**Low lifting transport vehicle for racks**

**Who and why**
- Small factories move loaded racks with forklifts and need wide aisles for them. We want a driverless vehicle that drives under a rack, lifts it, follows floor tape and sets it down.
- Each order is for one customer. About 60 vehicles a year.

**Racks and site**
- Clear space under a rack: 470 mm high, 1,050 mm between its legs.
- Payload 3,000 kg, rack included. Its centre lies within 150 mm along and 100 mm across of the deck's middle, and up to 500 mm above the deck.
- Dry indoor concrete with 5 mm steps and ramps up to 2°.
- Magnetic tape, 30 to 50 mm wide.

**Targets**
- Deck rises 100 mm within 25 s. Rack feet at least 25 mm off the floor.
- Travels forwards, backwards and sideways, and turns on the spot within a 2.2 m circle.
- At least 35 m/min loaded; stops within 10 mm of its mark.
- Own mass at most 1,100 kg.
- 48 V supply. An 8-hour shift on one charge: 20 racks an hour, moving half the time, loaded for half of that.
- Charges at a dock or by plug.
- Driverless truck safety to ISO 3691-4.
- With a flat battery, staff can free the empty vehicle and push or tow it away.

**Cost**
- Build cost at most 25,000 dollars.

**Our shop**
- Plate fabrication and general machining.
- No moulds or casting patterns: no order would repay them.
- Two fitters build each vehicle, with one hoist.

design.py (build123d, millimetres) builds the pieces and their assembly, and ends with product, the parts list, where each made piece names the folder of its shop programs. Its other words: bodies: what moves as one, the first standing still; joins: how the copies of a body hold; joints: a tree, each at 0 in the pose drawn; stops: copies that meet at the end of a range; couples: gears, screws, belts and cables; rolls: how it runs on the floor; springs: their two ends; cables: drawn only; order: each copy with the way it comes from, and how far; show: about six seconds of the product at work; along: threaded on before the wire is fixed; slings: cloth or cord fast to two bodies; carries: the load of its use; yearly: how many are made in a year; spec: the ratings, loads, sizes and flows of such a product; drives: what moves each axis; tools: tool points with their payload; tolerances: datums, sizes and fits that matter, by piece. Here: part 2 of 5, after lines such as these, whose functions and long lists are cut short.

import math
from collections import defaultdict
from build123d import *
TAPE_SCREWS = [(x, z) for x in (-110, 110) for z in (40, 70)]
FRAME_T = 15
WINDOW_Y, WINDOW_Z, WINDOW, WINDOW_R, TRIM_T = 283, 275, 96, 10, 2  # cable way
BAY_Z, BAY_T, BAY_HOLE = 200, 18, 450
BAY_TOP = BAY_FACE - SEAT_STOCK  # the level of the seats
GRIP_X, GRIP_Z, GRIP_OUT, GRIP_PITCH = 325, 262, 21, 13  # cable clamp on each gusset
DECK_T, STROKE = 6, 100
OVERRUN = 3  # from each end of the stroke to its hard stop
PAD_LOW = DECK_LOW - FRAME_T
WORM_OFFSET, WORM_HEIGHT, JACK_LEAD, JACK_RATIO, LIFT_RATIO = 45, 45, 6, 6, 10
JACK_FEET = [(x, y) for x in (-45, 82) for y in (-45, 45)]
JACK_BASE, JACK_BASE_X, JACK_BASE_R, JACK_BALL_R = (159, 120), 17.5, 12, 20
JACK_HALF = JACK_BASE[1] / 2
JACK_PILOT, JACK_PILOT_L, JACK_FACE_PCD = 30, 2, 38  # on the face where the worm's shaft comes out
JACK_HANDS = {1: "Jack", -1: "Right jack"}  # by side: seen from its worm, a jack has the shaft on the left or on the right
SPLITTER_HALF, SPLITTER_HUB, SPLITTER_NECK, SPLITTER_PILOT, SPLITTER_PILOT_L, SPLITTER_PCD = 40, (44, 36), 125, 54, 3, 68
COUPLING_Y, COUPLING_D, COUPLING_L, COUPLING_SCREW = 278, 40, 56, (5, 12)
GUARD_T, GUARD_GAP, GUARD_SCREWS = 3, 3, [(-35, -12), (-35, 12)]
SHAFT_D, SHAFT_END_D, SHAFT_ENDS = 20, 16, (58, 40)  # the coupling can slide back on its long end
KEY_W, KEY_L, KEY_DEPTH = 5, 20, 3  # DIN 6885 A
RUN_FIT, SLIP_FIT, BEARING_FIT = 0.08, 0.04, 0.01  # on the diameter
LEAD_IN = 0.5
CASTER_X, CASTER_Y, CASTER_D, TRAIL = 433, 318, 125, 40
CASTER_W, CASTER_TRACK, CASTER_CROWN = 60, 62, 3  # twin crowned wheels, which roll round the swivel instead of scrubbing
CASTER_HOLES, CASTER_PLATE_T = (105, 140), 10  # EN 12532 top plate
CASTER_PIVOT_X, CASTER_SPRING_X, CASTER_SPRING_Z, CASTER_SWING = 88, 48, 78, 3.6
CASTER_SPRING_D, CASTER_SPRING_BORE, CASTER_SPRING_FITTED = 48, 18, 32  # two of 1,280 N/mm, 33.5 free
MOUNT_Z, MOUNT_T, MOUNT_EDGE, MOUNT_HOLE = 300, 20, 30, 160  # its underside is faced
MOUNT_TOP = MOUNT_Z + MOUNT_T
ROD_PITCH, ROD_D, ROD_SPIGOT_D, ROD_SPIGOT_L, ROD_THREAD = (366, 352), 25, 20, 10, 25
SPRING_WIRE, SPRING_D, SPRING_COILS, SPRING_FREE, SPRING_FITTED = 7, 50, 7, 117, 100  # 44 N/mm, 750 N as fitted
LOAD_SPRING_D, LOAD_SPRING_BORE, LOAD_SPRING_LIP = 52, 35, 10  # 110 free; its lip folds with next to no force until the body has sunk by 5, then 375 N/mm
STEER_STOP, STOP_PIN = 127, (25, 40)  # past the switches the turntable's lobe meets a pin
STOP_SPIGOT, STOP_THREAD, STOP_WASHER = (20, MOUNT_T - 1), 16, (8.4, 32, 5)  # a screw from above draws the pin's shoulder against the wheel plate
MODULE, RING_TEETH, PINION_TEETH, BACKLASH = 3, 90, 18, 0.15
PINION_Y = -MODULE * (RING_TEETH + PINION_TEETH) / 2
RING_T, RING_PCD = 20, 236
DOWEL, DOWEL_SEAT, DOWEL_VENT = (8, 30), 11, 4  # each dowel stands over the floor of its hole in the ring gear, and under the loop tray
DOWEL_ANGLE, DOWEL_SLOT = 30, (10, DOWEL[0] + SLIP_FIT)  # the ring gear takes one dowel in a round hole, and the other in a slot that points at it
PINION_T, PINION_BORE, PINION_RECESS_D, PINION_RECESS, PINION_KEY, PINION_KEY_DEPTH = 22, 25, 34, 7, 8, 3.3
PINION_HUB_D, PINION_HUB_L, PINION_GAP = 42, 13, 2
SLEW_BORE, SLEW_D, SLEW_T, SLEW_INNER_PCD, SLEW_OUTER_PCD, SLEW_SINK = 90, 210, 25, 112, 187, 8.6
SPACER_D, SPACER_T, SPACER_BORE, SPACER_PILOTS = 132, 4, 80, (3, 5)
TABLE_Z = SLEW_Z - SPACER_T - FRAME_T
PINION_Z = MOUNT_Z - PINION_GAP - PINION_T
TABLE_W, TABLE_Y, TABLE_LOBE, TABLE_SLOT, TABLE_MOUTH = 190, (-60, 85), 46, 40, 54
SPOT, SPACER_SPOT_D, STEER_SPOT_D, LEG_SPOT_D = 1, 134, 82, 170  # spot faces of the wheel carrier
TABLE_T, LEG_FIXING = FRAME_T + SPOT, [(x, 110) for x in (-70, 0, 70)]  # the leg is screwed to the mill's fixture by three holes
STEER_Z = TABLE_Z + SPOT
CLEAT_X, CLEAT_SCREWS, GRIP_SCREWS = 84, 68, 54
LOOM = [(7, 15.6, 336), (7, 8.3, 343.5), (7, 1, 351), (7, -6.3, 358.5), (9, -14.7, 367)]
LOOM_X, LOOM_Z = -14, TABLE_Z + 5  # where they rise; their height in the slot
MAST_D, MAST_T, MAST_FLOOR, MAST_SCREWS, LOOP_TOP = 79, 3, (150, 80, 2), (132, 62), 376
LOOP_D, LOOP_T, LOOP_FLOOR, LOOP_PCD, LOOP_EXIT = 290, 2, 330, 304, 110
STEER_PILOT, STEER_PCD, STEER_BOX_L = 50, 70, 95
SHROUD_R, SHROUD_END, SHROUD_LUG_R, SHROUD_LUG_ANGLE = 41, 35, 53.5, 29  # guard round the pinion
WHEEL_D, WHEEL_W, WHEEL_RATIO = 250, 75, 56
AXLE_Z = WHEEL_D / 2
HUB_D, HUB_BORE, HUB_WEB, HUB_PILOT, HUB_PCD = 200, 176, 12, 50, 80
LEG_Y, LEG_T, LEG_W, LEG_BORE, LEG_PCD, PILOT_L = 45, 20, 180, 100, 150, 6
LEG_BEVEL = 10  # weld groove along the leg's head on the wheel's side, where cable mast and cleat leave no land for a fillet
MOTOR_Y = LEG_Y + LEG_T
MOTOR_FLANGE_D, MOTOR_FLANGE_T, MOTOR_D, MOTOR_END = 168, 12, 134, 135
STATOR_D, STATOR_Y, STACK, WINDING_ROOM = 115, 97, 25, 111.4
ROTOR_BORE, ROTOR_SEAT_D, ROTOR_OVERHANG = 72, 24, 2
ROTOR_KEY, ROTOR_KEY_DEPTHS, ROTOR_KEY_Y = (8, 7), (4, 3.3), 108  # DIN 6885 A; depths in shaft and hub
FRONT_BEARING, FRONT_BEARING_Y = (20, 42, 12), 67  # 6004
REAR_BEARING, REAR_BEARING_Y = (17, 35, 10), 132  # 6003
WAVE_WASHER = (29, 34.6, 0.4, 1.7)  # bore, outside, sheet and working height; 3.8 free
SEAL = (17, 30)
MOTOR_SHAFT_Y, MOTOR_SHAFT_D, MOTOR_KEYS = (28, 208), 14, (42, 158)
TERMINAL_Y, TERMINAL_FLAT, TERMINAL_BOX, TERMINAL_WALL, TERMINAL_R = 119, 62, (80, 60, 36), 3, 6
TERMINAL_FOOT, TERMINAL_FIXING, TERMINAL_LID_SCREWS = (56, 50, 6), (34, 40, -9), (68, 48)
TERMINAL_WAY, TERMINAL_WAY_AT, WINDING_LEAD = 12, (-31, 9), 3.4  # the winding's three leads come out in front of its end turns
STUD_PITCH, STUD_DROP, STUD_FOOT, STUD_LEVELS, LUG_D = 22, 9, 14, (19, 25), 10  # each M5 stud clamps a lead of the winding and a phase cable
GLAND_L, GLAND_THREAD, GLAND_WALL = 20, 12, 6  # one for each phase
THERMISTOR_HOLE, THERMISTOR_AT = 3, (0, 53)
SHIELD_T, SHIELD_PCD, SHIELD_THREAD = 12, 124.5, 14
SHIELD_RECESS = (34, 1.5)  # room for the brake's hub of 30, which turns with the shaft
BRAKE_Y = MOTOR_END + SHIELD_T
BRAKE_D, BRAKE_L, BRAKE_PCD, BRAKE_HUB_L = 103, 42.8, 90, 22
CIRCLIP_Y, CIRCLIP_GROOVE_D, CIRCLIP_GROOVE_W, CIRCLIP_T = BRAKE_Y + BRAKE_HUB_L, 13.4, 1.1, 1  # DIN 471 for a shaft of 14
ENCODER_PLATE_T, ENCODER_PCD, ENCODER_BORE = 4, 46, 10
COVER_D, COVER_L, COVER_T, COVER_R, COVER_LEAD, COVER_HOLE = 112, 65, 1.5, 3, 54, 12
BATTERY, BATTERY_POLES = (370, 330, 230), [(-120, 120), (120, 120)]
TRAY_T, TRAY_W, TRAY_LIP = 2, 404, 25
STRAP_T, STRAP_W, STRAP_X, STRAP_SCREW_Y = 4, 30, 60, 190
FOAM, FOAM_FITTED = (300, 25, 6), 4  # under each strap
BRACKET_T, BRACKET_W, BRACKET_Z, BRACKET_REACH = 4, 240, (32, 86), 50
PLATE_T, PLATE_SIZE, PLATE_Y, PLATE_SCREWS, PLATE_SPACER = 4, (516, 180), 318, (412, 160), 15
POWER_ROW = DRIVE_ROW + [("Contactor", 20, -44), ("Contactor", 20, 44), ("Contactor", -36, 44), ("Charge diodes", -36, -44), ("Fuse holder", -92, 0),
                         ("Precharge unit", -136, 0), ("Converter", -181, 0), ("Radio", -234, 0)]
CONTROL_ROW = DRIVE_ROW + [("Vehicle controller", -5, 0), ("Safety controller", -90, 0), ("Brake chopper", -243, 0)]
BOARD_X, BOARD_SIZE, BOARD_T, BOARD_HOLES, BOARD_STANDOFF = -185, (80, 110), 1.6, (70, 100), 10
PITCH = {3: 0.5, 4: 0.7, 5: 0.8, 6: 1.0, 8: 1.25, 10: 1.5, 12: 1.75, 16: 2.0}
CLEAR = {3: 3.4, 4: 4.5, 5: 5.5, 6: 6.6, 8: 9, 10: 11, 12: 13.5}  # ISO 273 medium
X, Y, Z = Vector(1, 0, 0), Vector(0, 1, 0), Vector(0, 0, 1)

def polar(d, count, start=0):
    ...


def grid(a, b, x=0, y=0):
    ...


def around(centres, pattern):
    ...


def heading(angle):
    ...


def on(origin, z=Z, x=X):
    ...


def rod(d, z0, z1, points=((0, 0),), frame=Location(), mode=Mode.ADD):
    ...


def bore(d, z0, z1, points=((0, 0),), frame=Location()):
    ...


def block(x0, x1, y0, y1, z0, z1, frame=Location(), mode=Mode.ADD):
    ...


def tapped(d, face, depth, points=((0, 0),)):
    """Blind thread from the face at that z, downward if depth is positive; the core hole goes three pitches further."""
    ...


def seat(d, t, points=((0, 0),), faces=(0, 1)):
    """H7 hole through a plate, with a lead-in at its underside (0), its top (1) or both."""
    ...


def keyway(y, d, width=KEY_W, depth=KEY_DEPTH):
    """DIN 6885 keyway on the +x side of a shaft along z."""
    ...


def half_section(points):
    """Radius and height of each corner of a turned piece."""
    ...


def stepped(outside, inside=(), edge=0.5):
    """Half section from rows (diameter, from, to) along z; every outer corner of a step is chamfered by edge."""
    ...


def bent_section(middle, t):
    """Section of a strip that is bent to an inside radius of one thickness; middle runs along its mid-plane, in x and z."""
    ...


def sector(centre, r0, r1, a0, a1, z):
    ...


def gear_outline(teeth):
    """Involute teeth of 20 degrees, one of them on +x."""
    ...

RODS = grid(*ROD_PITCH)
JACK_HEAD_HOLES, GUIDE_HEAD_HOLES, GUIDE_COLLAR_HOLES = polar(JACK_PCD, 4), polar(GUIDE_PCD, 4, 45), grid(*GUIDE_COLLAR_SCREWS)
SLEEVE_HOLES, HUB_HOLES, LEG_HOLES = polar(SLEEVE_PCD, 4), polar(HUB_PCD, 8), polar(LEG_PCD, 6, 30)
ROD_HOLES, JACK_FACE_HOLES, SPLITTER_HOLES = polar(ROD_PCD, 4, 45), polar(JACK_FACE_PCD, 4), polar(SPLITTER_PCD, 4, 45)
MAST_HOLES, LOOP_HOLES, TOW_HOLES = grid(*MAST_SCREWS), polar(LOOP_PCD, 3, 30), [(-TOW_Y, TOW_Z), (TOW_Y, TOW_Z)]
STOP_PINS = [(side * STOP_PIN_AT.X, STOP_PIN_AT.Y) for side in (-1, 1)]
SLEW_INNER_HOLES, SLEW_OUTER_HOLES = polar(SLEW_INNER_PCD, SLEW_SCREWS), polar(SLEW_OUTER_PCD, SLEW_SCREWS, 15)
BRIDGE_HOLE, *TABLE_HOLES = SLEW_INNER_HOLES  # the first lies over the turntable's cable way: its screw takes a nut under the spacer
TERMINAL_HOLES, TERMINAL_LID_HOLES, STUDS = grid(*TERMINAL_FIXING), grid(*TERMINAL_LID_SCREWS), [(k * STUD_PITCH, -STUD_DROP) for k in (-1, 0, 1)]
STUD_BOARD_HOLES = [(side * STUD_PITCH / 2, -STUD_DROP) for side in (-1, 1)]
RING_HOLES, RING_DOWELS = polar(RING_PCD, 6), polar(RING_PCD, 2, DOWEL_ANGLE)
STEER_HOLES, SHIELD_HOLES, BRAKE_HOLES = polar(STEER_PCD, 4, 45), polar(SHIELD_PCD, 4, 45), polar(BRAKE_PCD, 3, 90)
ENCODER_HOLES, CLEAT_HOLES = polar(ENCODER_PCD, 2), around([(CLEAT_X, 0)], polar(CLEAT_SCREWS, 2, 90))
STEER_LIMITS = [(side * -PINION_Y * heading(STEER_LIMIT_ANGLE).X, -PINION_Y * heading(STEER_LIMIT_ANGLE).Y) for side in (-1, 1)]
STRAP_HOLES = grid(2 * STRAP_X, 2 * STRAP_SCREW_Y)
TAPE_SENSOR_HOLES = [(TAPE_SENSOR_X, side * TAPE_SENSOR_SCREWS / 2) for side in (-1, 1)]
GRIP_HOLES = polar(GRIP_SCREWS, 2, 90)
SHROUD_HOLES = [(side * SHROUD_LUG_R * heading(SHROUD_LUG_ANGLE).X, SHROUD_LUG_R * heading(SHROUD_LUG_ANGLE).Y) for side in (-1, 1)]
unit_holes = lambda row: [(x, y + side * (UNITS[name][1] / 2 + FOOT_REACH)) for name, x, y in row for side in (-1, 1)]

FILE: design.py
def make_spring():
    with BuildPart() as coil:
        rod(SPRING_D, 0, SPRING_FITTED)
        bore(SPRING_D - 2 * SPRING_WIRE, 0, SPRING_FITTED)
    return coil.part


def make_load_spring():
    inner, outer, body = LOAD_SPRING_BORE / 2, LOAD_SPRING_D / 2, SPRING_FITTED - LOAD_SPRING_LIP
    with BuildPart() as spring:
        revolve(half_section([(inner, 0), (outer, 0), (outer, body), (outer - 4, body + 2), (outer, SPRING_FITTED), (outer - 3, SPRING_FITTED), (inner, body)]), Axis.Z)
    return spring.part


def make_wheel_plate():
    """It also roofs the pinion's whole path."""
    with BuildPart() as plate:
        with BuildSketch():
            RectangleRounded(*(pitch + 2 * MOUNT_EDGE for pitch in ROD_PITCH), MOUNT_EDGE)
            Circle(MOUNT_HOLE / 2, mode=Mode.SUBTRACT)
        extrude(amount=MOUNT_T)
        seat(ROD_SPIGOT_D, MOUNT_T, RODS, [0])
        bore(DOWEL[0], 0, MOUNT_T, RING_DOWELS)  # H7
        bore(8, 0, MOUNT_T, SLEW_OUTER_HOLES)  # M8
        bore(STOP_SPIGOT[0], 0, MOUNT_T, STOP_PINS)  # H7
        bore(CLEAR[8], 0, MOUNT_T, RING_HOLES + around(RODS, ROD_HOLES))
        bore(4, 0, MOUNT_T, LOOP_HOLES)  # M4
        bore(12, 0, MOUNT_T, STEER_LIMITS)  # M12 x 1
    return plate.part


def make_ring_gear():
    with BuildPart() as gear:
        extrude(gear_outline(RING_TEETH), amount=RING_T, dir=Z)
        revolve(half_section([(0, 0), (SLEW_D / 2 + 0.5, 0), (SLEW_D / 2, 0.5), (SLEW_D / 2, RING_T - 0.5), (SLEW_D / 2 + 0.5, RING_T), (0, RING_T)]), Axis.Z, mode=Mode.SUBTRACT)
        bore(8, 0, RING_T, RING_HOLES)  # M8
        bore(DOWEL[0], RING_T - DOWEL_SEAT, RING_T, RING_DOWELS[:1])  # H7
        chamfer(gear.edges(Select.LAST).group_by(Axis.Z)[-1], LEAD_IN)
        with BuildSketch(Plane.XY.offset(RING_T)):
            with Locations(RING_DOWELS[1]):
                SlotOverall(*DOWEL_SLOT, rotation=DOWEL_ANGLE)  # JS9 across
        extrude(amount=-DOWEL_SEAT, mode=Mode.SUBTRACT)
        chamfer(gear.edges(Select.LAST).group_by(Axis.Z)[-1], LEAD_IN)
        with Locations(*[(x, y, RING_T - DOWEL_SEAT) for x, y in RING_DOWELS]):  # the drill's point
            Cone(0, DOWEL[0] / 2, 0.3 * DOWEL[0], align=(Align.CENTER, Align.CENTER, Align.MAX), mode=Mode.SUBTRACT)
        bore(DOWEL_VENT, 0, RING_T, RING_DOWELS)  # for the air, and for a punch
    return gear.part


def make_stop_pin():
    """Its shoulder is z = 0."""
    (d, long), (spigot, high) = STOP_PIN, STOP_SPIGOT
    with BuildPart() as pin:
        revolve(stepped([(d, -long, 0), (spigot - SLIP_FIT, 0, high)]), Axis.Z)
        tapped(8, high, STOP_THREAD)
    return pin.part


def make_pinion():
    floor, low, r = PINION_T - PINION_RECESS, -PINION_HUB_L, PINION_BORE / 2
    with BuildPart() as gear:
        extrude(gear_outline(PINION_TEETH), amount=PINION_T, dir=Z)
        revolve(half_section([(0, low), (PINION_HUB_D / 2 - 0.5, low), (PINION_HUB_D / 2, low + 0.5), (PINION_HUB_D / 2, 0), (0, 0)]), Axis.Z)
        revolve(half_section([(0, low), (r + 0.5, low), (r, low + 0.5), (r, floor), (PINION_RECESS_D / 2, floor), (PINION_RECESS_D / 2, PINION_T), (0, PINION_T)]), Axis.Z, mode=Mode.SUBTRACT)
        block(0, r + PINION_KEY_DEPTH, -PINION_KEY / 2, PINION_KEY / 2, low, floor, mode=Mode.SUBTRACT)  # DIN 6885 keyway
    return gear.part


def make_pinion_guard():
    """A wall round the pinion that ends 3 from the ring gear and 2 under the wheel plate."""
    with BuildPart() as guard:
        extrude(sector((0, 0), SHROUD_R, SHROUD_R + GUARD_T, 180 - SHROUD_END, 360 + SHROUD_END, 0), amount=MOUNT_Z - 2 - TABLE_Z - TABLE_T, dir=Z)
        for middle in (SHROUD_LUG_ANGLE, 180 - SHROUD_LUG_ANGLE):
            half = SHROUD_END - SHROUD_LUG_ANGLE
            extrude(sector((0, 0), SHROUD_R + 1, SHROUD_LUG_R + 6, middle - half, middle + half, 0), amount=GUARD_T, dir=Z)
        bore(CLEAR[4], 0, GUARD_T, SHROUD_HOLES)
    return guard.part


def make_slew_spacer():
    pilot, (low, high) = SLEW_BORE - SLIP_FIT, SPACER_PILOTS
    with BuildPart() as ring:
        revolve(stepped([(pilot, -low, 0), (SPACER_D, 0, SPACER_T), (pilot, SPACER_T, SPACER_T + high)], [(SPACER_BORE, -low, SPACER_T + high)]), Axis.Z)
        bore(CLEAR[8], 0, SPACER_T, SLEW_INNER_HOLES)
    return ring.part


def make_turntable():
    half = TABLE_W / 2
    with BuildPart() as plate:
        with BuildSketch() as plan:
            Polygon((-TABLE_LOBE, PINION_Y), (TABLE_LOBE, PINION_Y), (half, TABLE_Y[0]), (half, TABLE_Y[1]), (-half, TABLE_Y[1]), (-half, TABLE_Y[0]), align=None)
            fillet([v for v in plan.vertices() if v.Y > PINION_Y + 1], 12)
            with Locations((0, PINION_Y)):
                Circle(TABLE_LOBE)
            Rectangle(half, TABLE_SLOT, align=(Align.MIN, Align.CENTER), mode=Mode.SUBTRACT)  # cable way
            with Locations((CLEAT_X - 8, 0)):
                Rectangle(half, TABLE_MOUTH, align=(Align.MIN, Align.CENTER), mode=Mode.SUBTRACT)
        extrude(amount=TABLE_T)
        bore(SPACER_SPOT_D, FRAME_T, TABLE_T)
        seat(SLEW_BORE, FRAME_T, faces=[1])
        bore(STEER_SPOT_D, 0, SPOT, [(0, PINION_Y)])
        with Locations((0, 0, SPOT)):
            seat(STEER_PILOT, TABLE_T - SPOT, [(0, PINION_Y)], [0])
        bore(4, 0, TABLE_T, CLEAT_HOLES + MAST_HOLES + around([(0, PINION_Y)], SHROUD_HOLES))  # M4
        bore(8, 0, FRAME_T, TABLE_HOLES)  # M8
        bore(CLEAR[6], 0, TABLE_T, around([(0, PINION_Y)], STEER_HOLES))
    return plate.part


def make_wheel_leg():
    """The reducer bears on z = 0, and the motor on the other spot face."""
    with BuildPart() as leg:
        with BuildSketch(Plane.XY.offset(-SPOT)):
            Circle(LEG_W / 2)
            Rectangle(LEG_W, TABLE_Z - AXLE_Z, align=(Align.CENTER, Align.MIN))
        extrude(amount=LEG_T + 2 * SPOT)
        chamfer(leg.faces().sort_by(Axis.Y)[-1].edges().sort_by(Axis.Z)[0], LEG_BEVEL)
        for z in (-SPOT, LEG_T):
            bore(LEG_SPOT_D, z, z + SPOT)
        seat(LEG_BORE, LEG_T)
        bore(CLEAR[8], -SPOT, LEG_T + SPOT, LEG_HOLES + LEG_FIXING)
    return leg.part


def make_cable_mast():
    """It turns with the carrier and leads the cables up the steering axis; its floor, under z = 0, keeps them off the tyre."""
    high, inside = LOOP_TOP - TABLE_Z, MAST_D - 2 * MAST_T
    with BuildPart() as mast:
        revolve(half_section([(inside / 2, 0), (MAST_D / 2, 0), (MAST_D / 2, high - 1), (MAST_D / 2 - 1, high), (inside / 2, high)]), Axis.Z)
        block(0, MAST_D, -TABLE_SLOT / 2 - 1, TABLE_SLOT / 2 + 1, 0, FRAME_T, mode=Mode.SUBTRACT)  # way in
        block(LOOM_X - 6, LOOM_X + 6, 0, MAST_D, LOOP_FLOOR - TABLE_Z, high, mode=Mode.SUBTRACT)  # way out
        with BuildSketch():
            RectangleRounded(*MAST_FLOOR[:2], 8)
        extrude(amount=-MAST_FLOOR[2])
        bore(CLEAR[4], -MAST_FLOOR[2], 0, MAST_HOLES)
    return mast.part


def make_loop_tray():
    """The cables lie in it on edge, in one loose turn that winds and unwinds with the steering, and snap into the comb on its rim."""
    r, floor, high, hole = LOOP_D / 2, LOOP_FLOOR - MOUNT_TOP, LOOP_TOP - MOUNT_TOP, MAST_D / 2 + 2
    comb = on((0, 0, 0), heading(LOOP_EXIT), heading(LOOP_EXIT + 90))
    with BuildPart() as tray:
        revolve(half_section([(r - LOOP_T, 0), (r, 0), (r, high), (r - LOOP_T, high), (r - LOOP_T, floor + LOOP_T), (hole + 0.5, floor + LOOP_T), (hole, floor + LOOP_T - 0.5),
                              (hole, floor), (r - LOOP_T, floor)]), Axis.Z)
        for x, y in LOOP_HOLES:
            block(r - 1, LOOP_PCD / 2 + 6, -8, 8, 0, LOOP_T, on((0, 0, 0), Z, Vector(x, y)))
        bore(CLEAR[4], 0, LOOP_T, LOOP_HOLES)
        block(-8, 8, 0, high, r - 1, r + 10, comb)
        block(-3, 3, LOOM[0][2] - MOUNT_TOP, high, r - 5, r + 10, comb, Mode.SUBTRACT)
        for d, _, z in LOOM:
            bore(d + 0.3, r - 5, r + 10, [(0, z - MOUNT_TOP)], comb)
    return tray.part


# ================================================================ Traction motor
TERMINAL_AT = on((-TERMINAL_FLAT, 0, TERMINAL_Y), -X, Z)

FLAT_FROM, FLAT_WALL = MOTOR_Y + MOTOR_FLANGE_T + 1, 11  # where the flat begins, and the wall under its outer holes
GLANDS = [on((x, TERMINAL_BOX[1] / 2, STUD_LEVELS[1]), Y) for x, _ in STUDS]


def make_motor_housing():
    front, flange, wall = MOTOR_Y - PILOT_L, MOTOR_Y + MOTOR_FLANGE_T, FRONT_BEARING_Y + FRONT_BEARING[2]
    with BuildPart() as housing:
        revolve(stepped([(LEG_BORE - SLIP_FIT, front, MOTOR_Y), (MOTOR_FLANGE_D, MOTOR_Y, flange), (MOTOR_D, flange, MOTOR_END)],
                        [(SEAL[1], front, FRONT_BEARING_Y), (FRONT_BEARING[1], FRONT_BEARING_Y, wall), (WINDING_ROOM, wall, STATOR_Y), (STATOR_D + 0.05, STATOR_Y, MOTOR_END)]), Axis.Z)
        bore(CLEAR[8], MOTOR_Y, flange, LEG_HOLES)
        tapped(4, MOTOR_END, SHIELD_THREAD, SHIELD_HOLES)
        block(-MOTOR_D, -TERMINAL_FLAT, -MOTOR_D / 2, MOTOR_D / 2, FLAT_FROM, MOTOR_END, mode=Mode.SUBTRACT)  # seat of the terminal box
        bore(TERMINAL_WAY, -FLAT_WALL, 0, [TERMINAL_WAY_AT], TERMINAL_AT)
        bore(4, -FLAT_WALL, 0, TERMINAL_HOLES, TERMINAL_AT)  # M4
    return housing.part


def make_end_shield():
    shoulder, recess = REAR_BEARING_Y + REAR_BEARING[2] + WAVE_WASHER[3], BRAKE_Y - SHIELD_RECESS[1]
    with BuildPart() as shield:
        revolve(stepped([(STATOR_D, REAR_BEARING_Y, MOTOR_END), (MOTOR_D, MOTOR_END, BRAKE_Y)],
                        [(REAR_BEARING[1], REAR_BEARING_Y, shoulder), (WAVE_WASHER[0] - 1, shoulder, recess), (SHIELD_RECESS[0], recess, BRAKE_Y)]), Axis.Z)
        bore(CLEAR[4], MOTOR_END, BRAKE_Y, SHIELD_HOLES)
        bore(5, REAR_BEARING_Y, BRAKE_Y, BRAKE_HOLES)  # M5
        bore(THERMISTOR_HOLE, REAR_BEARING_Y, BRAKE_Y, [THERMISTOR_AT])
    return shield.part


def make_motor_shaft():
    end, collar, hub = MOTOR_SHAFT_D - SLIP_FIT, FRONT_BEARING_Y + FRONT_BEARING[2], STATOR_Y - ROTOR_OVERHANG - 3
    seal, rear, encoder = MOTOR_Y - PILOT_L - 1, BRAKE_Y, BRAKE_Y + BRAKE_L - 4
    with BuildPart() as shaft:
        revolve(stepped([(end, MOTOR_SHAFT_Y[0], seal), (SEAL[0], seal, FRONT_BEARING_Y), (FRONT_BEARING[0] + BEARING_FIT, FRONT_BEARING_Y, collar),
                         (27, collar, hub), (ROTOR_SEAT_D - SLIP_FIT, hub, REAR_BEARING_Y - 5), (22, REAR_BEARING_Y - 5, REAR_BEARING_Y),
                         (REAR_BEARING[0] + BEARING_FIT, REAR_BEARING_Y, rear), (end, rear, encoder), (ENCODER_BORE, encoder, MOTOR_SHAFT_Y[1])]), Axis.Z)
        for z in MOTOR_KEYS:
            keyway(z, MOTOR_SHAFT_D)
        keyway(ROTOR_KEY_Y, ROTOR_SEAT_D, ROTOR_KEY[0], ROTOR_KEY_DEPTHS[0])
        revolve(stepped([(MOTOR_SHAFT_D + 1, CIRCLIP_Y, CIRCLIP_Y + CIRCLIP_GROOVE_W)], [(CIRCLIP_GROOVE_D, CIRCLIP_Y, CIRCLIP_Y + CIRCLIP_GROOVE_W)], 0), Axis.Z, mode=Mode.SUBTRACT)
    return shaft.part


def make_rotor_hub():
    low, high = STATOR_Y - ROTOR_OVERHANG, STATOR_Y + STACK + ROTOR_OVERHANG
    with BuildPart() as hub:
        revolve(stepped([(ROTOR_BORE + 6, low - 3, low), (ROTOR_BORE - 0.03, low, high)], [(ROTOR_SEAT_D, low - 3, high)]), Axis.Z)
        block(0, ROTOR_SEAT_D / 2 + ROTOR_KEY_DEPTHS[1], -ROTOR_KEY[0] / 2, ROTOR_KEY[0] / 2, low - 3, high, mode=Mode.SUBTRACT)  # DIN 6885 keyway
    return hub.part


def make_encoder_plate():
    with BuildPart() as plate:
        rod(BRAKE_D, 0, ENCODER_PLATE_T)
        bore(20, 0, ENCODER_PLATE_T)
        bore(CLEAR[5], 0, ENCODER_PLATE_T, BRAKE_HOLES)
        bore(3, 0, ENCODER_PLATE_T, ENCODER_HOLES)  # M3
    return plate.part


COVER_LINE = [(0, COVER_L - COVER_T / 2), ((COVER_D - COVER_T) / 2, COVER_L - COVER_T / 2), ((COVER_D - COVER_T) / 2, COVER_T / 2), (MOTOR_D / 2, COVER_T / 2)]
COVER_LEAD_AT = on((0, COVER_D / 2, COVER_LEAD), Y)


def make_brake_cover():
    with BuildPart() as cover:
        with BuildSketch(Plane.XZ):
            with BuildLine():
                FilletPolyline(*COVER_LINE, radius=COVER_R)
            trace(line_width=COVER_T)
        revolve(axis=Axis.Z)
        bore(CLEAR[4], 0, COVER_T, SHIELD_HOLES)
        bore(COVER_HOLE, -5, 1, frame=COVER_LEAD_AT)
    return cover.part


# ================================================================ Trays, brackets and the board
TRAY_LINE = [(side * ((BATTERY[0] + TRAY_T) / 2 + TRAY_T), z) for side, z in ((-1, TRAY_LIP), (-1, TRAY_T / 2), (1, TRAY_T / 2), (1, TRAY_LIP))]
STRAP_LEG = (BATTERY[1] + STRAP_T) / 2 + 0.5
STRAP_HALF = [(TRAY_W / 2, STRAP_T / 2), (STRAP_LEG, STRAP_T / 2), (STRAP_LEG, BATTERY[2] + FOAM_FITTED + STRAP_T / 2)]
STRAP_LINE = [(-x, z) for x, z in STRAP_HALF] + STRAP_HALF[::-1]
BRACKET_LINE = [(BRACKET_T / 2, BRACKET_Z[0]), (BRACKET_T / 2, BRACKET_Z[1] - BRACKET_T / 2), (BRACKET_REACH, BRACKET_Z[1] - BRACKET_T / 2)]
BRACKET_WALL = on((0, 0, 0), X, Y)


def make_battery_tray():
    with BuildPart() as tray:
        extrude(bent_section(TRAY_LINE, TRAY_T), amount=TRAY_W / 2, both=True)
        bore(CLEAR[8], 0, TRAY_T, STRAP_HOLES)
    return tray.part


def make_battery_strap():
    with BuildPart() as strap:
        extrude(bent_section(STRAP_LINE, STRAP_T), amount=STRAP_W / 2, both=True)
        bore(CLEAR[8], 0, STRAP_T, polar(2 * STRAP_SCREW_Y, 2))
    return strap.part


def sensor_bracket(wall_hole):
    with BuildPart() as bracket:
        extrude(bent_section(BRACKET_LINE, BRACKET_T), amount=BRACKET_W / 2, both=True)
        bore(wall_hole, 0, BRACKET_T, TAPE_SCREWS, BRACKET_WALL)
        bore(CLEAR[4], BRACKET_Z[1] - BRACKET_T, BRACKET_Z[1], TAPE_SENSOR_HOLES)
    return bracket.part


def make_side_bracket():
    return sensor_bracket(4)  # M4


def make_end_bracket():
    return sensor_bracket(CLEAR[4])


def mounting_plate(row, standoffs=()):
    with BuildPart() as plate:
        with BuildSketch():
            RectangleRounded(*PLATE_SIZE, 6)
        extrude(amount=PLATE_T)
        bore(CLEAR[6], 0, PLATE_T, grid(*PLATE_SCREWS))
        bore(4, 0, PLATE_T, unit_holes(row))  # M4
        if standoffs:
            bore(3, 0, PLATE_T, standoffs)  # M3
    return plate.part


def make_power_plate():
    return mounting_plate(POWER_ROW)


def make_control_plate():
    return mounting_plate(CONTROL_ROW, grid(*BOARD_HOLES, BOARD_X))


def make_output_board():
    with BuildPart() as board:
        with BuildSketch():
            Rectangle(*BOARD_SIZE)
        extrude(amount=BOARD_T)
        bore(3.2, 0, BOARD_T, grid(*BOARD_HOLES))
    return board.part


# ================================================================ Standard parts
CAP_HEAD = {3: 5.5, 4: 7, 5: 8.5, 6: 10, 8: 13, 10: 16, 12: 18}
BUTTON_HEAD = {4: (7.6, 2.2), 6: (10.5, 3.3), 8: (14, 4.4)}


def make_screw(standard, d, length):
    tip = [(0, -length), (d / 2 - 0.1 * d, -length), (d / 2, 0.1 * d - length)]
    with BuildPart() as screw:
        if standard == "ISO4762":
            r, top, key = CAP_HEAD[d] / 2, d, 0.8 * d
            revolve(half_section(tip + [(d / 2, 0), (r, 0), (r, 0.9 * d), (r - 0.08 * d, d), (0, d)]), Axis.Z)
        elif standard == "ISO10642":
            top, key = 0, 0.62 * d
            revolve(half_section(tip + [(d / 2, -0.62 * d), (1.12 * d, 0), (0, 0)]), Axis.Z)
        else:
            r, top, key = BUTTON_HEAD[d][0] / 2, BUTTON_HEAD[d][1], 0.62 * d
            revolve(half_section(tip + [(d / 2, 0), (r, 0), (r, 0.15 * top), (0.8 * r, 0.6 * top), (0.45 * r, top), (0, top)]), Axis.Z)
        with BuildSketch(Plane.XY.offset(top)):
            RegularPolygon(key / 2, 6, major_radius=False)
        extrude(amount=-0.45 * d, mode=Mode.SUBTRACT)
    return screw.part


def make_ring(inside, outside, length):
    """Washer, sleeve or bush, standing on z = 0."""
    with BuildPart() as ring:
        rod(outside, 0, length)
        bore(inside, 0, length)
    return ring.part


def make_bearing_ring(size, outer):
    d, big, wide = size
    wall = 0.32 * (big - d)
    with BuildPart() as ring:
        if outer:
            revolve(stepped([(big, 0, wide)], [(d + wall + 0.4, 0, 0.3 * wide), (d + wall - 1, 0.3 * wide, 0.7 * wide), (d + wall + 0.4, 0.7 * wide, wide)], 0.2), Axis.Z)
        else:
            revolve(stepped([(d + wall, 0, 0.3 * wide - 0.02), (d + wall - 1.04, 0.3 * wide - 0.02, 0.7 * wide + 0.02), (d + wall, 0.7 * wide + 0.02, wide)], [(d, 0, wide)], 0.2), Axis.Z)
    return ring.part


def make_hexagon(d, flats, length):
    """Lock nut."""
    with BuildPart() as nut:
        with BuildSketch():
            RegularPolygon(flats / 2, 6, major_radius=False)
            Circle(d / 2, mode=Mode.SUBTRACT)
        extrude(amount=length)
    return nut.part


def make_standoff():
    with BuildPart() as post:
        with BuildSketch():
            RegularPolygon(5.5 / 2, 6, major_radius=False)
        extrude(amount=BOARD_STANDOFF)
        rod(3, -6, 0)
        bore(3, BOARD_STANDOFF - 7, BOARD_STANDOFF)
    return post.part


def make_dowel(d, length):
    with BuildPart() as pin:
        revolve(stepped([(d, 0, length)], edge=d / 10), Axis.Z)
    return pin.part


# Hoisting eye, DIN 580 M16
EYE_BOLT_D, EYE_BOLT_L = 16, 27  # thread, and its length below the collar
EYE_BOLT_COLLAR, EYE_BOLT_E = 35, 12  # diameter and height of the collar
EYE_BOLT_OUTER, EYE_BOLT_INNER, EYE_BOLT_H = 63, 35, 62  # diameters of the ring, and from the seat to its top


def make_eye_bolt():
    wire = (EYE_BOLT_OUTER - EYE_BOLT_INNER) / 2
    with BuildPart() as bolt:
        rod(EYE_BOLT_D, -EYE_BOLT_L, 0)
        chamfer(bolt.faces().sort_by(Axis.Z)[0].edges(), 0.6 * PITCH[EYE_BOLT_D])
        rod(EYE_BOLT_COLLAR, 0, 0.45 * EYE_BOLT_E)
        with Locations((0, 0, 0.45 * EYE_BOLT_E)):
            Cone(0.49 * EYE_BOLT_COLLAR, 0.28 * wire, 0.55 * EYE_BOLT_E, align=(Align.CENTER, Align.CENTER, Align.MIN))
        with Locations(Pos(0, 0, EYE_BOLT_H - EYE_BOLT_OUTER / 2) * Rot(90, 0, 0)):
            Torus(EYE_BOLT_OUTER / 2 - wire / 2, wire / 2)
    return bolt.part


def make_thin_nut(d, flats):
    """ISO 4035."""
    corner = flats / math.sqrt(3)
    drop = (corner - flats / 2) * math.tan(math.radians(30))
    with BuildPart() as nut:
        add(make_hexagon(d, flats, d / 2))
        revolve(half_section([(0, 0), (flats / 2, 0), (corner + 0.1, drop), (corner + 0.1, d / 2 - drop), (flats / 2, d / 2), (0, d / 2)]), Axis.Z, mode=Mode.INTERSECT)
    return nut.part


def make_circlip():
    r, lug = CIRCLIP_GROOVE_D / 2, 3.5
    with BuildPart() as ring:
        with BuildSketch():
            with Locations((-0.4, 0)):
                Circle(r + 1.7)
            with Locations((r + lug / 2 - 0.5, 0)):
                RectangleRounded(lug + 1, 9, 1.2)
            Circle(r, mode=Mode.SUBTRACT)
            Rectangle(2 * r, 1.5, align=(Align.MIN, Align.CENTER), mode=Mode.SUBTRACT)
        extrude(amount=CIRCLIP_T)
        bore(1.7, 0, CIRCLIP_T, [(r + lug / 2, side * 2.6) for side in (-1, 1)])
    return ring.part


def make_key(width, height):
    with BuildPart() as key:
        with BuildSketch():
            SlotOverall(KEY_L, width)
        extrude(amount=height)
    return key.part


# Lip seal of the motor shaft
SHAFT_SEAL_D = 17  # shaft diameter
SHAFT_SEAL_OD = 30  # outer diameter, of the housing's bore
SHAFT_SEAL_W = 7  # width
SHAFT_SEAL_DUST = 0  # dust lips: 0 for type A, 1 for type AS


def make_shaft_seal_seal():
    r, h, w = SHAFT_SEAL_D / 2, (SHAFT_SEAL_OD - SHAFT_SEAL_D) / 2, SHAFT_SEAL_W  # h is the room between shaft and housing
    ring = [(0.93, 0), (1, 0.1), (1, 0.9), (0.93, 1), (0.76, 1), (0.72, 0.95), (0.72, 0.28)]
    # the lip touches the shaft at 0.72 of the width: steep (45 deg) on the oil side, shallow (25 deg) on the air side
    lip = [(0.3, 0.28), (0.25, 0.42), (0.3, 0.56), (0.3, 0.76), (0.36, 0.8), (0.36, 0.88), (0.3, 0.95), (0.23, 0.95), (0, 0.72), (0.205, 0.28), (0.22, 0)]
    with BuildPart() as seal:
        with BuildSketch(Plane.XZ):
            with BuildLine():
                Polyline(*[(r + a * h, b * w) for a, b in ring], *[(r + a * w, b * w) for a, b in lip], close=True)
            make_face()
            with Locations((r + 0.34 * w, 0.66 * w)):
                Circle(0.07 * w)  # the garter spring, in its groove, a little to the air side of the edge
            if SHAFT_SEAL_DUST:
                with BuildLine():
                    Polyline(*[(r + a * w, b * w) for a, b in [(0.25, 0.02), (0.25, 0.2), (0, 0.1), (0, 0.04)]], close=True)
                make_face()
        revolve(axis=Axis.Z)
    return seal.part


def make_set_screw(d, length):
    with BuildPart() as screw:
        revolve(stepped([(d, -length, 0)], edge=d / 10), Axis.Z)
        with BuildSketch():
            RegularPolygon(d / 4, 6, major_radius=False)
        extrude(amount=-length / 2, mode=Mode.SUBTRACT)
    return screw.part


def make_gland(thread, reach, body, length, cable):
    with BuildPart() as gland:
        rod(thread, -reach, 0)
        with BuildSketch():
            RegularPolygon(body / 2, 6, major_radius=False)
        extrude(amount=5)
        revolve(stepped([(body - 1, 5, length)], edge=3), Axis.Z)
        bore(cable, -reach, length)
    return gland.part


def make_bush(hole, length, cable):
    """Ribbed rubber sleeve that lines a hole; its flange lies on z = 0."""
    rows = [(hole + (0.8 if k % 2 else -0.2), length * (k - 5) / 5, length * (k - 4) / 5) for k in range(5)]
    with BuildPart() as bush:
        revolve(stepped(rows + [(hole + 4, 0, 1.5)], [(cable, -length, 1.5)], 0.3), Axis.Z)
    return bush.part


def make_edge_trim():
    with BuildPart() as trim:
        for grow, height in ((0, -FRAME_T), (TRIM_T, TRIM_T)):
            with BuildSketch():
                RectangleRounded(WINDOW + 2 * grow, WINDOW + 2 * grow, WINDOW_R + grow)
                RectangleRounded(WINDOW - 2 * TRIM_T, WINDOW - 2 * TRIM_T, WINDOW_R - TRIM_T, mode=Mode.SUBTRACT)
            extrude(amount=height)
    return trim.part


def make_strap_foam():
    with BuildPart() as foam:
        block(-FOAM[0] / 2, FOAM[0] / 2, -FOAM[1] / 2, FOAM[1] / 2, -FOAM[2], 0)
    return foam.part


def make_wave_washer():
    inside, outside, t, high = WAVE_WASHER
    wave = lambda r: Edge.make_spline([heading(a) * r + Z * (high - t) / 2 * (1 + heading(3 * a).X) for a in range(0, 360, 10)], periodic=True)
    with BuildPart() as washer:
        extrude(Face.make_surface_from_curves(wave(inside / 2), wave(outside / 2)), amount=t, dir=Z)
    return washer.part


CLEAT_T = 8


def make_cable_cleat():
    with BuildPart() as cleat:
        block(CLEAT_X - 7, CLEAT_X + 7, -CLEAT_SCREWS / 2 - 7, CLEAT_SCREWS / 2 + 7, -CLEAT_T, 0)
        block(CLEAT_X - 7, CLEAT_X + 7, 0.5 - TABLE_MOUTH / 2, TABLE_MOUTH / 2 - 0.5, 0, FRAME_T - 2)
        bore(CLEAR[4], -CLEAT_T, 0, CLEAT_HOLES)
        for d, y, _ in LOOM:
            bore(d + 0.6, 0, TABLE_W, [(y, LOOM_Z - TABLE_Z)], on((0, 0, 0), X, Y))
    return cleat.part


def make_cable_clamp():
    with BuildPart() as clamp:
        block(-7, 7, -GRIP_SCREWS / 2 - 7, GRIP_SCREWS / 2 + 7, 0, CLEAT_T)
        block(-7, 7, -GRIP_PITCH - 8, GRIP_PITCH + 8, 0, GRIP_OUT + GRIP_PITCH + 9)
        bore(CLEAR[4], 0, CLEAT_T, GRIP_HOLES)
        bore(10.2, -7, 7, [(k * GRIP_PITCH, GRIP_OUT + row * GRIP_PITCH) for k in (-1, 0, 1) for row in (0, 1)], on((0, 0, 0), X, Y))
    return clamp.part


def make_grommet():
    with BuildPart() as grommet:
        revolve(stepped([(15, -COVER_T - 2.1, -COVER_T - 0.6), (11.9, -COVER_T - 0.6, 0), (16, 0, 2)], [(7.2, -COVER_T - 2.1, 2)]), Axis.Z)
    return grommet.part


# ================================================================ Bought units of the drives
PLAY = 0.1  # between the fixed and the moving part of a unit
# Servo motors: flange, length, pilot, screw circle, screw, shaft, shaft length
STEER_SERVO, LIFT_SERVO = (60, 105, 50, 70, 4, 14, 30), (80, 175, 70, 90, 6, 19, 35)
SERVO_FLANGE_T, SERVO_PLUG, SERVO_PLUG_BACK = 8, 12, 22


def make_servo_case(size, plug_at_back):
    flange, length, pilot, circle, screw, shaft, _ = size
    with BuildPart() as case:
        with BuildSketch():
            RectangleRounded(flange, flange, 4)
        extrude(amount=-length)
        bore(CAP_HEAD[screw] + 4, -length, -SERVO_FLANGE_T, polar(circle, 4, 45))
        bore(CAP_HEAD[screw] + 8, -length, -SERVO_FLANGE_T, polar(circle + 10, 4, 45))
        rod(pilot, 0, 3)
        bore(CLEAR[screw], -SERVO_FLANGE_T, 0, polar(circle, 4, 45))
        bore(flange / 2 + PLAY, 25 - length - PLAY / 2, -12 + PLAY / 2)
        bore(shaft + PLAY, -12, 3)
        if plug_at_back:
            rod(24, -length - SERVO_PLUG, -length)
        else:
            rod(22, flange / 2, flange / 2 + SERVO_PLUG, frame=on((0, 0, SERVO_PLUG_BACK - length), X, Y))
    return case.part


def make_servo_rotor(size):
    flange, length, _, _, _, shaft, reach = size
    with BuildPart() as rotor:
        revolve(stepped([(flange / 2, 25 - length, -12), (shaft, -12, reach)]), Axis.Z)
        block(0, shaft / 2 + 2, -2.5, 2.5, 8, reach - 2)  # key
    return rotor.part


def make_input_pinion(shaft, low, high, socket, from_top=False):
    """Sun or bevel pinion of a gearbox with its keyed hub; the collar runs in the housing's bearing."""
    a, b = (high - socket, high) if from_top else (low, low + socket)
    with BuildPart() as pinion:
        rod(shaft + 14, low, high)
        rod(shaft + 22, (low + high) / 2 - 5, (low + high) / 2 + 5)
        bore(shaft, a, b)
        block(0, shaft / 2 + 2.3, -KEY_W / 2, KEY_W / 2, a, b, mode=Mode.SUBTRACT)
    return pinion.part


def pinion_room(shaft, low, high, frame=Location()):
    bore(shaft + 14 + PLAY, low - 6, high + 6, frame=frame)
    bore(shaft + 22 + PLAY, (low + high - PLAY) / 2 - 5, (low + high + PLAY) / 2 + 5, frame=frame)


STEER_SUN = (STEER_SERVO[5], 5 - STEER_BOX_L, -40 - PLAY)
PINION_SEAT = PINION_Z - PINION_HUB_L - STEER_Z
PINION_END = PINION_SEAT + PINION_HUB_L + PINION_T - PINION_RECESS


def make_steer_gearbox():
    with BuildPart() as box:
        revolve(stepped([(80, 20 - STEER_BOX_L, 0), (STEER_PILOT, 0, 5)], edge=1), Axis.Z)
        with BuildSketch(Plane.XY.offset(-STEER_BOX_L)):
            RectangleRounded(64, 64, 5)
        extrude(amount=20)
        bore(STEER_SERVO[2], -STEER_BOX_L, 3.5 - STEER_BOX_L)
        pinion_room(*STEER_SUN)
        bore(56 + PLAY, -40 - PLAY / 2, -10 + PLAY / 2)
        bore(32 + PLAY, -10, 5)
        bore(6, -14, 0, STEER_HOLES)
        bore(4, -STEER_BOX_L, 12 - STEER_BOX_L, polar(STEER_SERVO[3], 4, 45))
    return box.part


def make_steer_output():
    with BuildPart() as shaft:
        revolve(stepped([(56, -40, -10), (32, -10, PINION_SEAT), (PINION_BORE, PINION_SEAT, PINION_END - 0.3)], edge=0.3), Axis.Z)
        block(0, PINION_BORE / 2 + 3, -PINION_KEY / 2, PINION_KEY / 2, PINION_SEAT + 1.5, PINION_END - 1.5)  # key 8 x 7 x 25
        bore(8, PINION_END - 20, PINION_END)
    return shaft.part


def make_slew_ring(outer):
    track, mid, h = 147.5 / 2, SLEW_T / 2, 7
    with BuildPart() as ring:
        if outer:
            r = track + PLAY
            revolve(half_section([(r, 0), (SLEW_D / 2 - 1, 0), (SLEW_D / 2, 1), (SLEW_D / 2, SLEW_T - 1), (SLEW_D / 2 - 1, SLEW_T), (r, SLEW_T), (r, mid + h), (r + h, mid), (r, mid - h)]), Axis.Z)
            bore(CLEAR[8], 0, SLEW_T, SLEW_OUTER_HOLES)
            bore(14, 0, SLEW_SINK, SLEW_OUTER_HOLES)
        else:
            r = SLEW_BORE / 2
            revolve(half_section([(r + 1, 0), (track, 0), (track, mid - h), (track + h, mid), (track, mid + h), (track, SLEW_T), (r + 1, SLEW_T), (r, SLEW_T - 1), (r, 1)]), Axis.Z)
            bore(CLEAR[8], 0, SLEW_T, SLEW_INNER_HOLES)
            bore(14, SLEW_T - SLEW_SINK, SLEW_T, SLEW_INNER_HOLES)
    return ring.part


HUB_FACE = HUB_WEB - WHEEL_W / 2
WHEEL_SUN = (MOTOR_SHAFT_D, 10 + PLAY, MOTOR_Y - PILOT_L - 3)


def make_hub_reducer():
    with BuildPart() as housing:
        revolve(stepped([(150, HUB_FACE + 10, 20), (166, 20, LEG_Y), (LEG_BORE, LEG_Y, LEG_Y + PILOT_L)], edge=1), Axis.Z)
        bore(100 + PLAY, HUB_FACE + 10, 10 + PLAY / 2)
        bore(124 + PLAY, -8 - PLAY / 2, 4 + PLAY / 2)
        pinion_room(*WHEEL_SUN)
        bore(8, 20, LEG_Y, LEG_HOLES)
    return housing.part


def make_hub_flange():
    with BuildPart() as flange:
        revolve(stepped([(HUB_PILOT, HUB_FACE - 6, HUB_FACE), (100, HUB_FACE, -8), (124, -8, 4), (100, 4, 10)]), Axis.Z)
        bore(8, HUB_FACE, HUB_FACE + 18, HUB_HOLES)
    return flange.part


def make_wheel_centre():
    half = WHEEL_W / 2
    with BuildPart() as centre:
        revolve(stepped([(HUB_D, -half, half)], [(HUB_PILOT, -half, HUB_FACE), (HUB_BORE, HUB_FACE, half)]), Axis.Z)
        bore(CLEAR[8], -half, HUB_FACE, HUB_HOLES)
    return centre.part


def make_tyre():
    with BuildPart() as tyre:
        rod(WHEEL_D, -WHEEL_W / 2, WHEEL_W / 2)
        fillet(tyre.edges().filter_by(GeomType.CIRCLE), 6)
        bore(HUB_D, -WHEEL_W / 2, WHEEL_W / 2)
    return tyre.part


STATOR_BORE, END_TURNS = 87, 6.5


def make_stator():
    with BuildPart() as stack:
        rod(STATOR_D, 0, STACK)
        bore(STATOR_BORE, 0, STACK)
        with Locations((0, 0, STACK / 2)), PolarLocations(STATOR_BORE / 2, 24):
            Box(2.4, 1.2, STACK, mode=Mode.SUBTRACT)
    return stack.part


def make_end_winding():
    with BuildPart() as coils:
        revolve(stepped([(STATOR_D - 5.6, 0, END_TURNS)], [(STATOR_BORE + 2.6, 0, END_TURNS)], 1.5), Axis.Z)
    return coils.part


def make_magnet_rotor():
    with BuildPart() as rotor:
        rod(STATOR_BORE - 1.2, -ROTOR_OVERHANG, STACK + ROTOR_OVERHANG)
        bore(ROTOR_BORE, -ROTOR_OVERHANG, STACK + ROTOR_OVERHANG)
    return rotor.part


TERMINAL_FLOOR = TERMINAL_FOOT[2] + TERMINAL_WALL


def make_terminal_box():
    """Its foot is z = 0, and lifts it clear of the end shield."""
    (long, wide, high), (foot_l, foot_w, foot_h) = TERMINAL_BOX, TERMINAL_FOOT
    with BuildPart() as box:
        block(-long / 2, foot_l - long / 2, -foot_w / 2, foot_w / 2, 0, foot_h)
        with BuildSketch(Plane.XY.offset(foot_h)):
            RectangleRounded(long, wide, TERMINAL_R)
        extrude(amount=high - foot_h)
        with BuildSketch(Plane.XY.offset(TERMINAL_FLOOR)):
            with Locations((0, (TERMINAL_WALL - GLAND_WALL) / 2)):
                Rectangle(long - 2 * TERMINAL_WALL, wide - TERMINAL_WALL - GLAND_WALL)
            with Locations(*TERMINAL_LID_HOLES):
                Circle(5, mode=Mode.SUBTRACT)
        extrude(amount=high, mode=Mode.SUBTRACT)
        bore(TERMINAL_WAY, 0, TERMINAL_FLOOR, [TERMINAL_WAY_AT])
        bore(CLEAR[4], 0, TERMINAL_FLOOR, TERMINAL_HOLES)
        bore(4, high - 12, high, TERMINAL_LID_HOLES)
        bore(4, 0, TERMINAL_FLOOR, STUD_BOARD_HOLES)
        for gland in GLANDS:
            bore(GLAND_THREAD, -GLAND_WALL, 0, frame=gland)
    return box.part


def make_terminal_board():
    with BuildPart() as board:
        block(-STUD_PITCH - 7, STUD_PITCH + 7, -STUD_DROP - 6, -STUD_DROP + 6, TERMINAL_FLOOR, STUD_FOOT)
        bore(5, STUD_FOOT - 3, STUD_FOOT, STUDS)
        bore(CLEAR[4], TERMINAL_FLOOR, STUD_FOOT, STUD_BOARD_HOLES)
    return board.part


def make_terminal_stud():  # with its nuts and the ring lugs between them
    with BuildPart() as stud:
        rod(5, STUD_FOOT - 3, STUD_LEVELS[1] + 7)
        rod(LUG_D, STUD_FOOT, STUD_LEVELS[1] + 1)
        with BuildSketch(Plane.XY.offset(STUD_LEVELS[1] + 1)):
            RegularPolygon(4, 6, major_radius=False)
        extrude(amount=4)
    return stud.part


def make_terminal_lid():
    with BuildPart() as lid:
        with BuildSketch():
            RectangleRounded(*TERMINAL_BOX[:2], TERMINAL_R)
        extrude(amount=TERMINAL_WALL)
        bore(CLEAR[4], 0, TERMINAL_WALL, TERMINAL_LID_HOLES)
    return lid.part


def make_brake_body():
    with BuildPart() as body:
        revolve(stepped([(BRAKE_D, 7, BRAKE_L)], [(30 + 2 * PLAY, 7, BRAKE_L)], 1), Axis.Z)
        rod(9, 0, 8, BRAKE_HOLES)
        bore(5.3, 0, BRAKE_L, BRAKE_HOLES)
    return body.part


def make_brake_disc():
    with BuildPart() as disc:
        rod(79, PLAY, 7 - PLAY)
        rod(30, 0, BRAKE_HUB_L)
        bore(MOTOR_SHAFT_D, 0, BRAKE_HUB_L)
        block(0, MOTOR_SHAFT_D / 2 + 2.3, -KEY_W / 2, KEY_W / 2, 0, BRAKE_HUB_L, mode=Mode.SUBTRACT)
    return disc.part


def make_encoder():
    with BuildPart() as body:
        revolve(stepped([(56, 0, 3), (38, 3, 9)]), Axis.Z)
        bore(18 + PLAY, 0, 9)
        bore(30 + PLAY, 3 - PLAY / 2, 7 + PLAY / 2)
        bore(CLEAR[3], 0, 3, ENCODER_HOLES)
    return body.part


ENCODER_SET = on((0, ENCODER_BORE / 2 + 4, 11.8), Y)


def make_encoder_disc():
    with BuildPart() as disc:
        revolve(stepped([(18, 0, 3), (30, 3, 7), (18, 7, 14.5)], [(ENCODER_BORE, 0, 14.5)], 0.2), Axis.Z)
        bore(3, -5, 1, frame=ENCODER_SET)
    return disc.part


ACROSS = on((0, 0, 0), Y, Z)  # its z runs along y, its x points up
WORM_AT = Pos(WORM_OFFSET, 0, WORM_HEIGHT) * ACROSS
JACK_SCREW_D, JACK_BASE_T, JACK_TAIL, JACK_HEAD_T = 30, 16, -95, 14
JACK_HEAD = PAD_LOW - BAY_TOP
JACK_BALL_Z = JACK_HEAD - JACK_BALL_R - 6
WORM_END = JACK_HALF - 8  # the blind end of the worm
WORM_FACES = {side: WORM_AT * Rot(90 + 90 * side, 0, 0) * Pos(0, 0, JACK_HALF) for side in JACK_HANDS}


def make_jack_housing(side):
    """The worm's shaft comes out toward the middle of the vehicle; the other face is closed."""
    face, lowest = WORM_FACES[side], JACK_TAIL - OVERRUN
    with BuildPart() as housing:
        with BuildSketch():
            with Locations((JACK_BASE_X, 0)):
                RectangleRounded(*JACK_BASE, JACK_BASE_R)
        extrude(amount=JACK_BASE_T)
        revolve(stepped([(42, lowest - 5, 1), (106, 1, 76), (90, 76, 86), (56, 86, 97)], edge=3), Axis.Z)
        rod(50, -JACK_HALF, JACK_HALF, frame=WORM_AT)
        bore(36.4, lowest - 2, JACK_TAIL + 8 + STROKE + OVERRUN)
        bore(JACK_SCREW_D + 2 * PLAY, 0, 97)
        bore(48 + PLAY, 20 - PLAY / 2, 75 + PLAY / 2)
        bore(70.4, 32, 58)
        bore(SHAFT_END_D + PLAY, -JACK_HALF - WORM_END - 1, 0, frame=face)
        bore(20 + PLAY, -40 - PLAY / 2, 40 + PLAY / 2, frame=WORM_AT)
        bore(12, 0, JACK_BASE_T, JACK_FEET)
        bore(JACK_PILOT, -JACK_PILOT_L - 0.5, 0, frame=face)
        bore(6, -12, 0, JACK_FACE_HOLES, face)
    return housing.part


def make_jack_screw():
    with BuildPart() as screw:  # Tr30 x 6, with a stop collar and a ball end
        revolve(stepped([(36, JACK_TAIL, JACK_TAIL + 8), (JACK_SCREW_D, JACK_TAIL + 8, JACK_BALL_Z)]), Axis.Z)
        with Locations((0, 0, JACK_BALL_Z)):
            Sphere(JACK_BALL_R)
    return screw.part

def make_jack_head():
    """It tilts on the screw's ball as the deck sags, so that the screw is not bent."""
    low, neck = JACK_BALL_Z - 10, JACK_HEAD - JACK_HEAD_T
    with BuildPart() as head:
        revolve(stepped([(56, low, neck), (98, neck, JACK_HEAD)], edge=1), Axis.Z)
        with Locations((0, 0, JACK_BALL_Z)):
            Sphere(JACK_BALL_R + PLAY / 2, mode=Mode.SUBTRACT)
        bore(8, neck, JACK_HEAD, JACK_HEAD_HOLES)
    return head.part


def make_jack_wheel():
    with BuildPart() as wheel:
        revolve(stepped([(48, 20, 33), (70 - 2 * PLAY, 33, 57), (48, 57, 75)], [(JACK_SCREW_D + PLAY, 20, 75)]), Axis.Z)
    return wheel.part


def make_jack_worm():
    with BuildPart() as worm:
        revolve(stepped([(SHAFT_END_D, -95, -40), (20, -40, 40), (SHAFT_END_D, 40, WORM_END)]), Axis.Z)
        block(0, SHAFT_END_D / 2 + 2, -KEY_W / 2, KEY_W / 2, -93, -68)  # key
    return worm.part


SPLITTER_IN = on((-SPLITTER_NECK, 0, 0), X, Y)
SPLITTER_PINION = (LIFT_SERVO[5], 5, SPLITTER_NECK - 28 - PLAY)


def make_splitter():
    with BuildPart() as box:
        Box(2 * SPLITTER_HALF, 2 * SPLITTER_HALF, 2 * SPLITTER_HALF)
        chamfer(box.edges().filter_by(Axis.Y), 4)
        rod(76, 20, SPLITTER_NECK - SPLITTER_HALF, frame=SPLITTER_IN)
        block(-40, 40, -40, 40, 0, 20, SPLITTER_IN)
        bore(LIFT_SERVO[2], 0, 3.5, frame=SPLITTER_IN)
        bore(6, 0, 16, polar(LIFT_SERVO[3], 4, 45), SPLITTER_IN)
        pinion_room(*SPLITTER_PINION, SPLITTER_IN)
        bore(30 + PLAY, -SPLITTER_HALF, SPLITTER_HALF, frame=ACROSS)
        bore(56 + PLAY, -10 - PLAY / 2, 10 + PLAY / 2, frame=ACROSS)
        bore(SPLITTER_PILOT, SPLITTER_HALF - SPLITTER_PILOT_L - 0.5, SPLITTER_HALF, frame=ACROSS)
        bore(CLEAR[6], -SPLITTER_HALF, SPLITTER_HALF, SPLITTER_HOLES, ACROSS)
    return box.part


def keyed_hub(rows, set_screws=()):
    low, high = rows[0][1], rows[-1][2]
    with BuildPart() as hub:
        revolve(stepped(rows, [(SHAFT_END_D, low, high)]), Axis.Z)
        block(0, SHAFT_END_D / 2 + 2.3, -KEY_W / 2, KEY_W / 2, low, high, mode=Mode.SUBTRACT)
        for frame in set_screws:
            bore(COUPLING_SCREW[0], -COUPLING_SCREW[1] - 1, 1, frame=frame)
    return hub.part


def make_splitter_shaft():
    return keyed_hub([(30, -SPLITTER_HUB[0], -10), (56, -10, 10), (30, 10, SPLITTER_HUB[1])])


COUPLING_SETS = [on((0, -(SHAFT_END_D - play) / 2 - COUPLING_SCREW[1], side * COUPLING_L / 4), -Y) for side, play in ((-1, 0), (1, SLIP_FIT))]


def make_coupling():
    return keyed_hub([(COUPLING_D, -COUPLING_L / 2, -6), (COUPLING_D - 3, -6, 6), (COUPLING_D, 6, COUPLING_L / 2)], COUPLING_SETS)


# ================================================================ Casters
CASTER_AXLE = Pos(-TRAIL, 0, CASTER_D / 2) * ACROSS
CASTER_RIM = CASTER_D - 20
CASTER_PIVOT = Pos(CASTER_PIVOT_X, 0, CASTER_D / 2) * ACROSS
CASTER_SPRINGS = [(CASTER_SPRING_X, side * CASTER_TRACK / 2) for side in (-1, 1)]
CASTER_LUG, CASTER_PIN, CASTER_BOSS_R, CASTER_TAIL = 30, 16, 13, (98, 108)


def make_caster_plate():
    low = BAY_Z - CASTER_PLATE_T
    with BuildPart() as plate:
        with BuildSketch(Plane.XY.offset(low)):
            RectangleRounded(CASTER_HOLES[0] + 35, CASTER_HOLES[1] + 35, 10)
        extrude(amount=CASTER_PLATE_T)
        revolve(stepped([(80, low - 16, low - 8), (60, low - 8, low)]), Axis.Z)
        bore(CLEAR[12], low, BAY_Z, grid(*CASTER_HOLES))
    return plate.part


def make_caster_fork():
    low, shelf, axle, wide = BAY_Z - CASTER_PLATE_T, CASTER_SPRING_Z + CASTER_SPRING_FITTED, CASTER_D / 2, CASTER_LUG + 12
    back, front = CASTER_PIVOT_X - CASTER_BOSS_R, CASTER_PIVOT_X + CASTER_BOSS_R
    with BuildPart() as fork:
        rod(100, low - 28, low - PLAY)
        block(CASTER_SPRING_X - CASTER_SPRING_D / 2, back, -CASTER_TRACK, CASTER_TRACK, shelf, shelf + 14)  # seat of the springs
        for side in (-1, 1):
            with BuildSketch(Plane.XZ.offset(side * (wide - 6 + PLAY))) as cheek:
                Polygon((back, axle - CASTER_BOSS_R), (front, axle - CASTER_BOSS_R), (front, shelf + 25), (50, low - 20), (-25, low - 20), (-25, low - 30), (10, low - 38), (26, shelf), (back, shelf), align=None)
                fillet(cheek.vertices().group_by(Axis.Y)[0], CASTER_BOSS_R - 3)
            extrude(amount=6, both=True)
        block(*CASTER_TAIL, -CASTER_LUG - 1, CASTER_LUG + 1, axle + CASTER_BOSS_R, shelf)  # stop for the arm's tail
        rod(CASTER_PIN, -wide, wide, frame=CASTER_PIVOT)
        bore(80 + PLAY, low - 16 - PLAY / 2, low - 8 + PLAY / 2)
        bore(60 + PLAY, low - 8, low)
    return fork.part


def make_caster_arm():
    axle, outer, shelf = CASTER_D / 2, (CASTER_TRACK + CASTER_W) / 2, CASTER_SPRING_Z + CASTER_SPRING_FITTED
    inside, seat_x = outer + 1, (CASTER_SPRING_X - CASTER_SPRING_D / 2, CASTER_SPRING_X + CASTER_SPRING_D / 2)
    with BuildPart() as arm:
        block(*seat_x, -inside, inside, axle - CASTER_BOSS_R, CASTER_SPRING_Z)
        block(seat_x[1], CASTER_TAIL[1], -CASTER_LUG, CASTER_LUG, axle - CASTER_BOSS_R, axle + CASTER_BOSS_R)
        for side in (-1, 1):
            with BuildSketch(Plane.XZ.offset(side * (inside + 4))) as link:
                Polygon((-TRAIL - 20, axle - 18), (seat_x[1], axle - CASTER_BOSS_R), (seat_x[1], axle + 30), (seat_x[0], axle + 30), (-TRAIL - 20, axle + 18), align=None)
                fillet(link.vertices().group_by(Axis.X)[0], 14)
            extrude(amount=4, both=True)
            rod(36, side * (outer + PLAY), side * inside, frame=CASTER_AXLE)
        rod(25, -inside, inside, frame=CASTER_AXLE)
        rod(36, CASTER_W - outer + PLAY, outer - CASTER_W - PLAY, frame=CASTER_AXLE)
        rod(CASTER_SPRING_BORE - 2, CASTER_SPRING_Z, shelf, CASTER_SPRINGS)  # the posts in the springs, which lie flat on the fork at the end of the swing
        block(*seat_x, -inside, inside, shelf, shelf + 10, CASTER_PIVOT * Rot(0, 0, -CASTER_SWING) * CASTER_PIVOT.inverse(), Mode.SUBTRACT)
        bore(CASTER_PIN + PLAY, -CASTER_LUG, CASTER_LUG, frame=CASTER_PIVOT)
    return arm.part
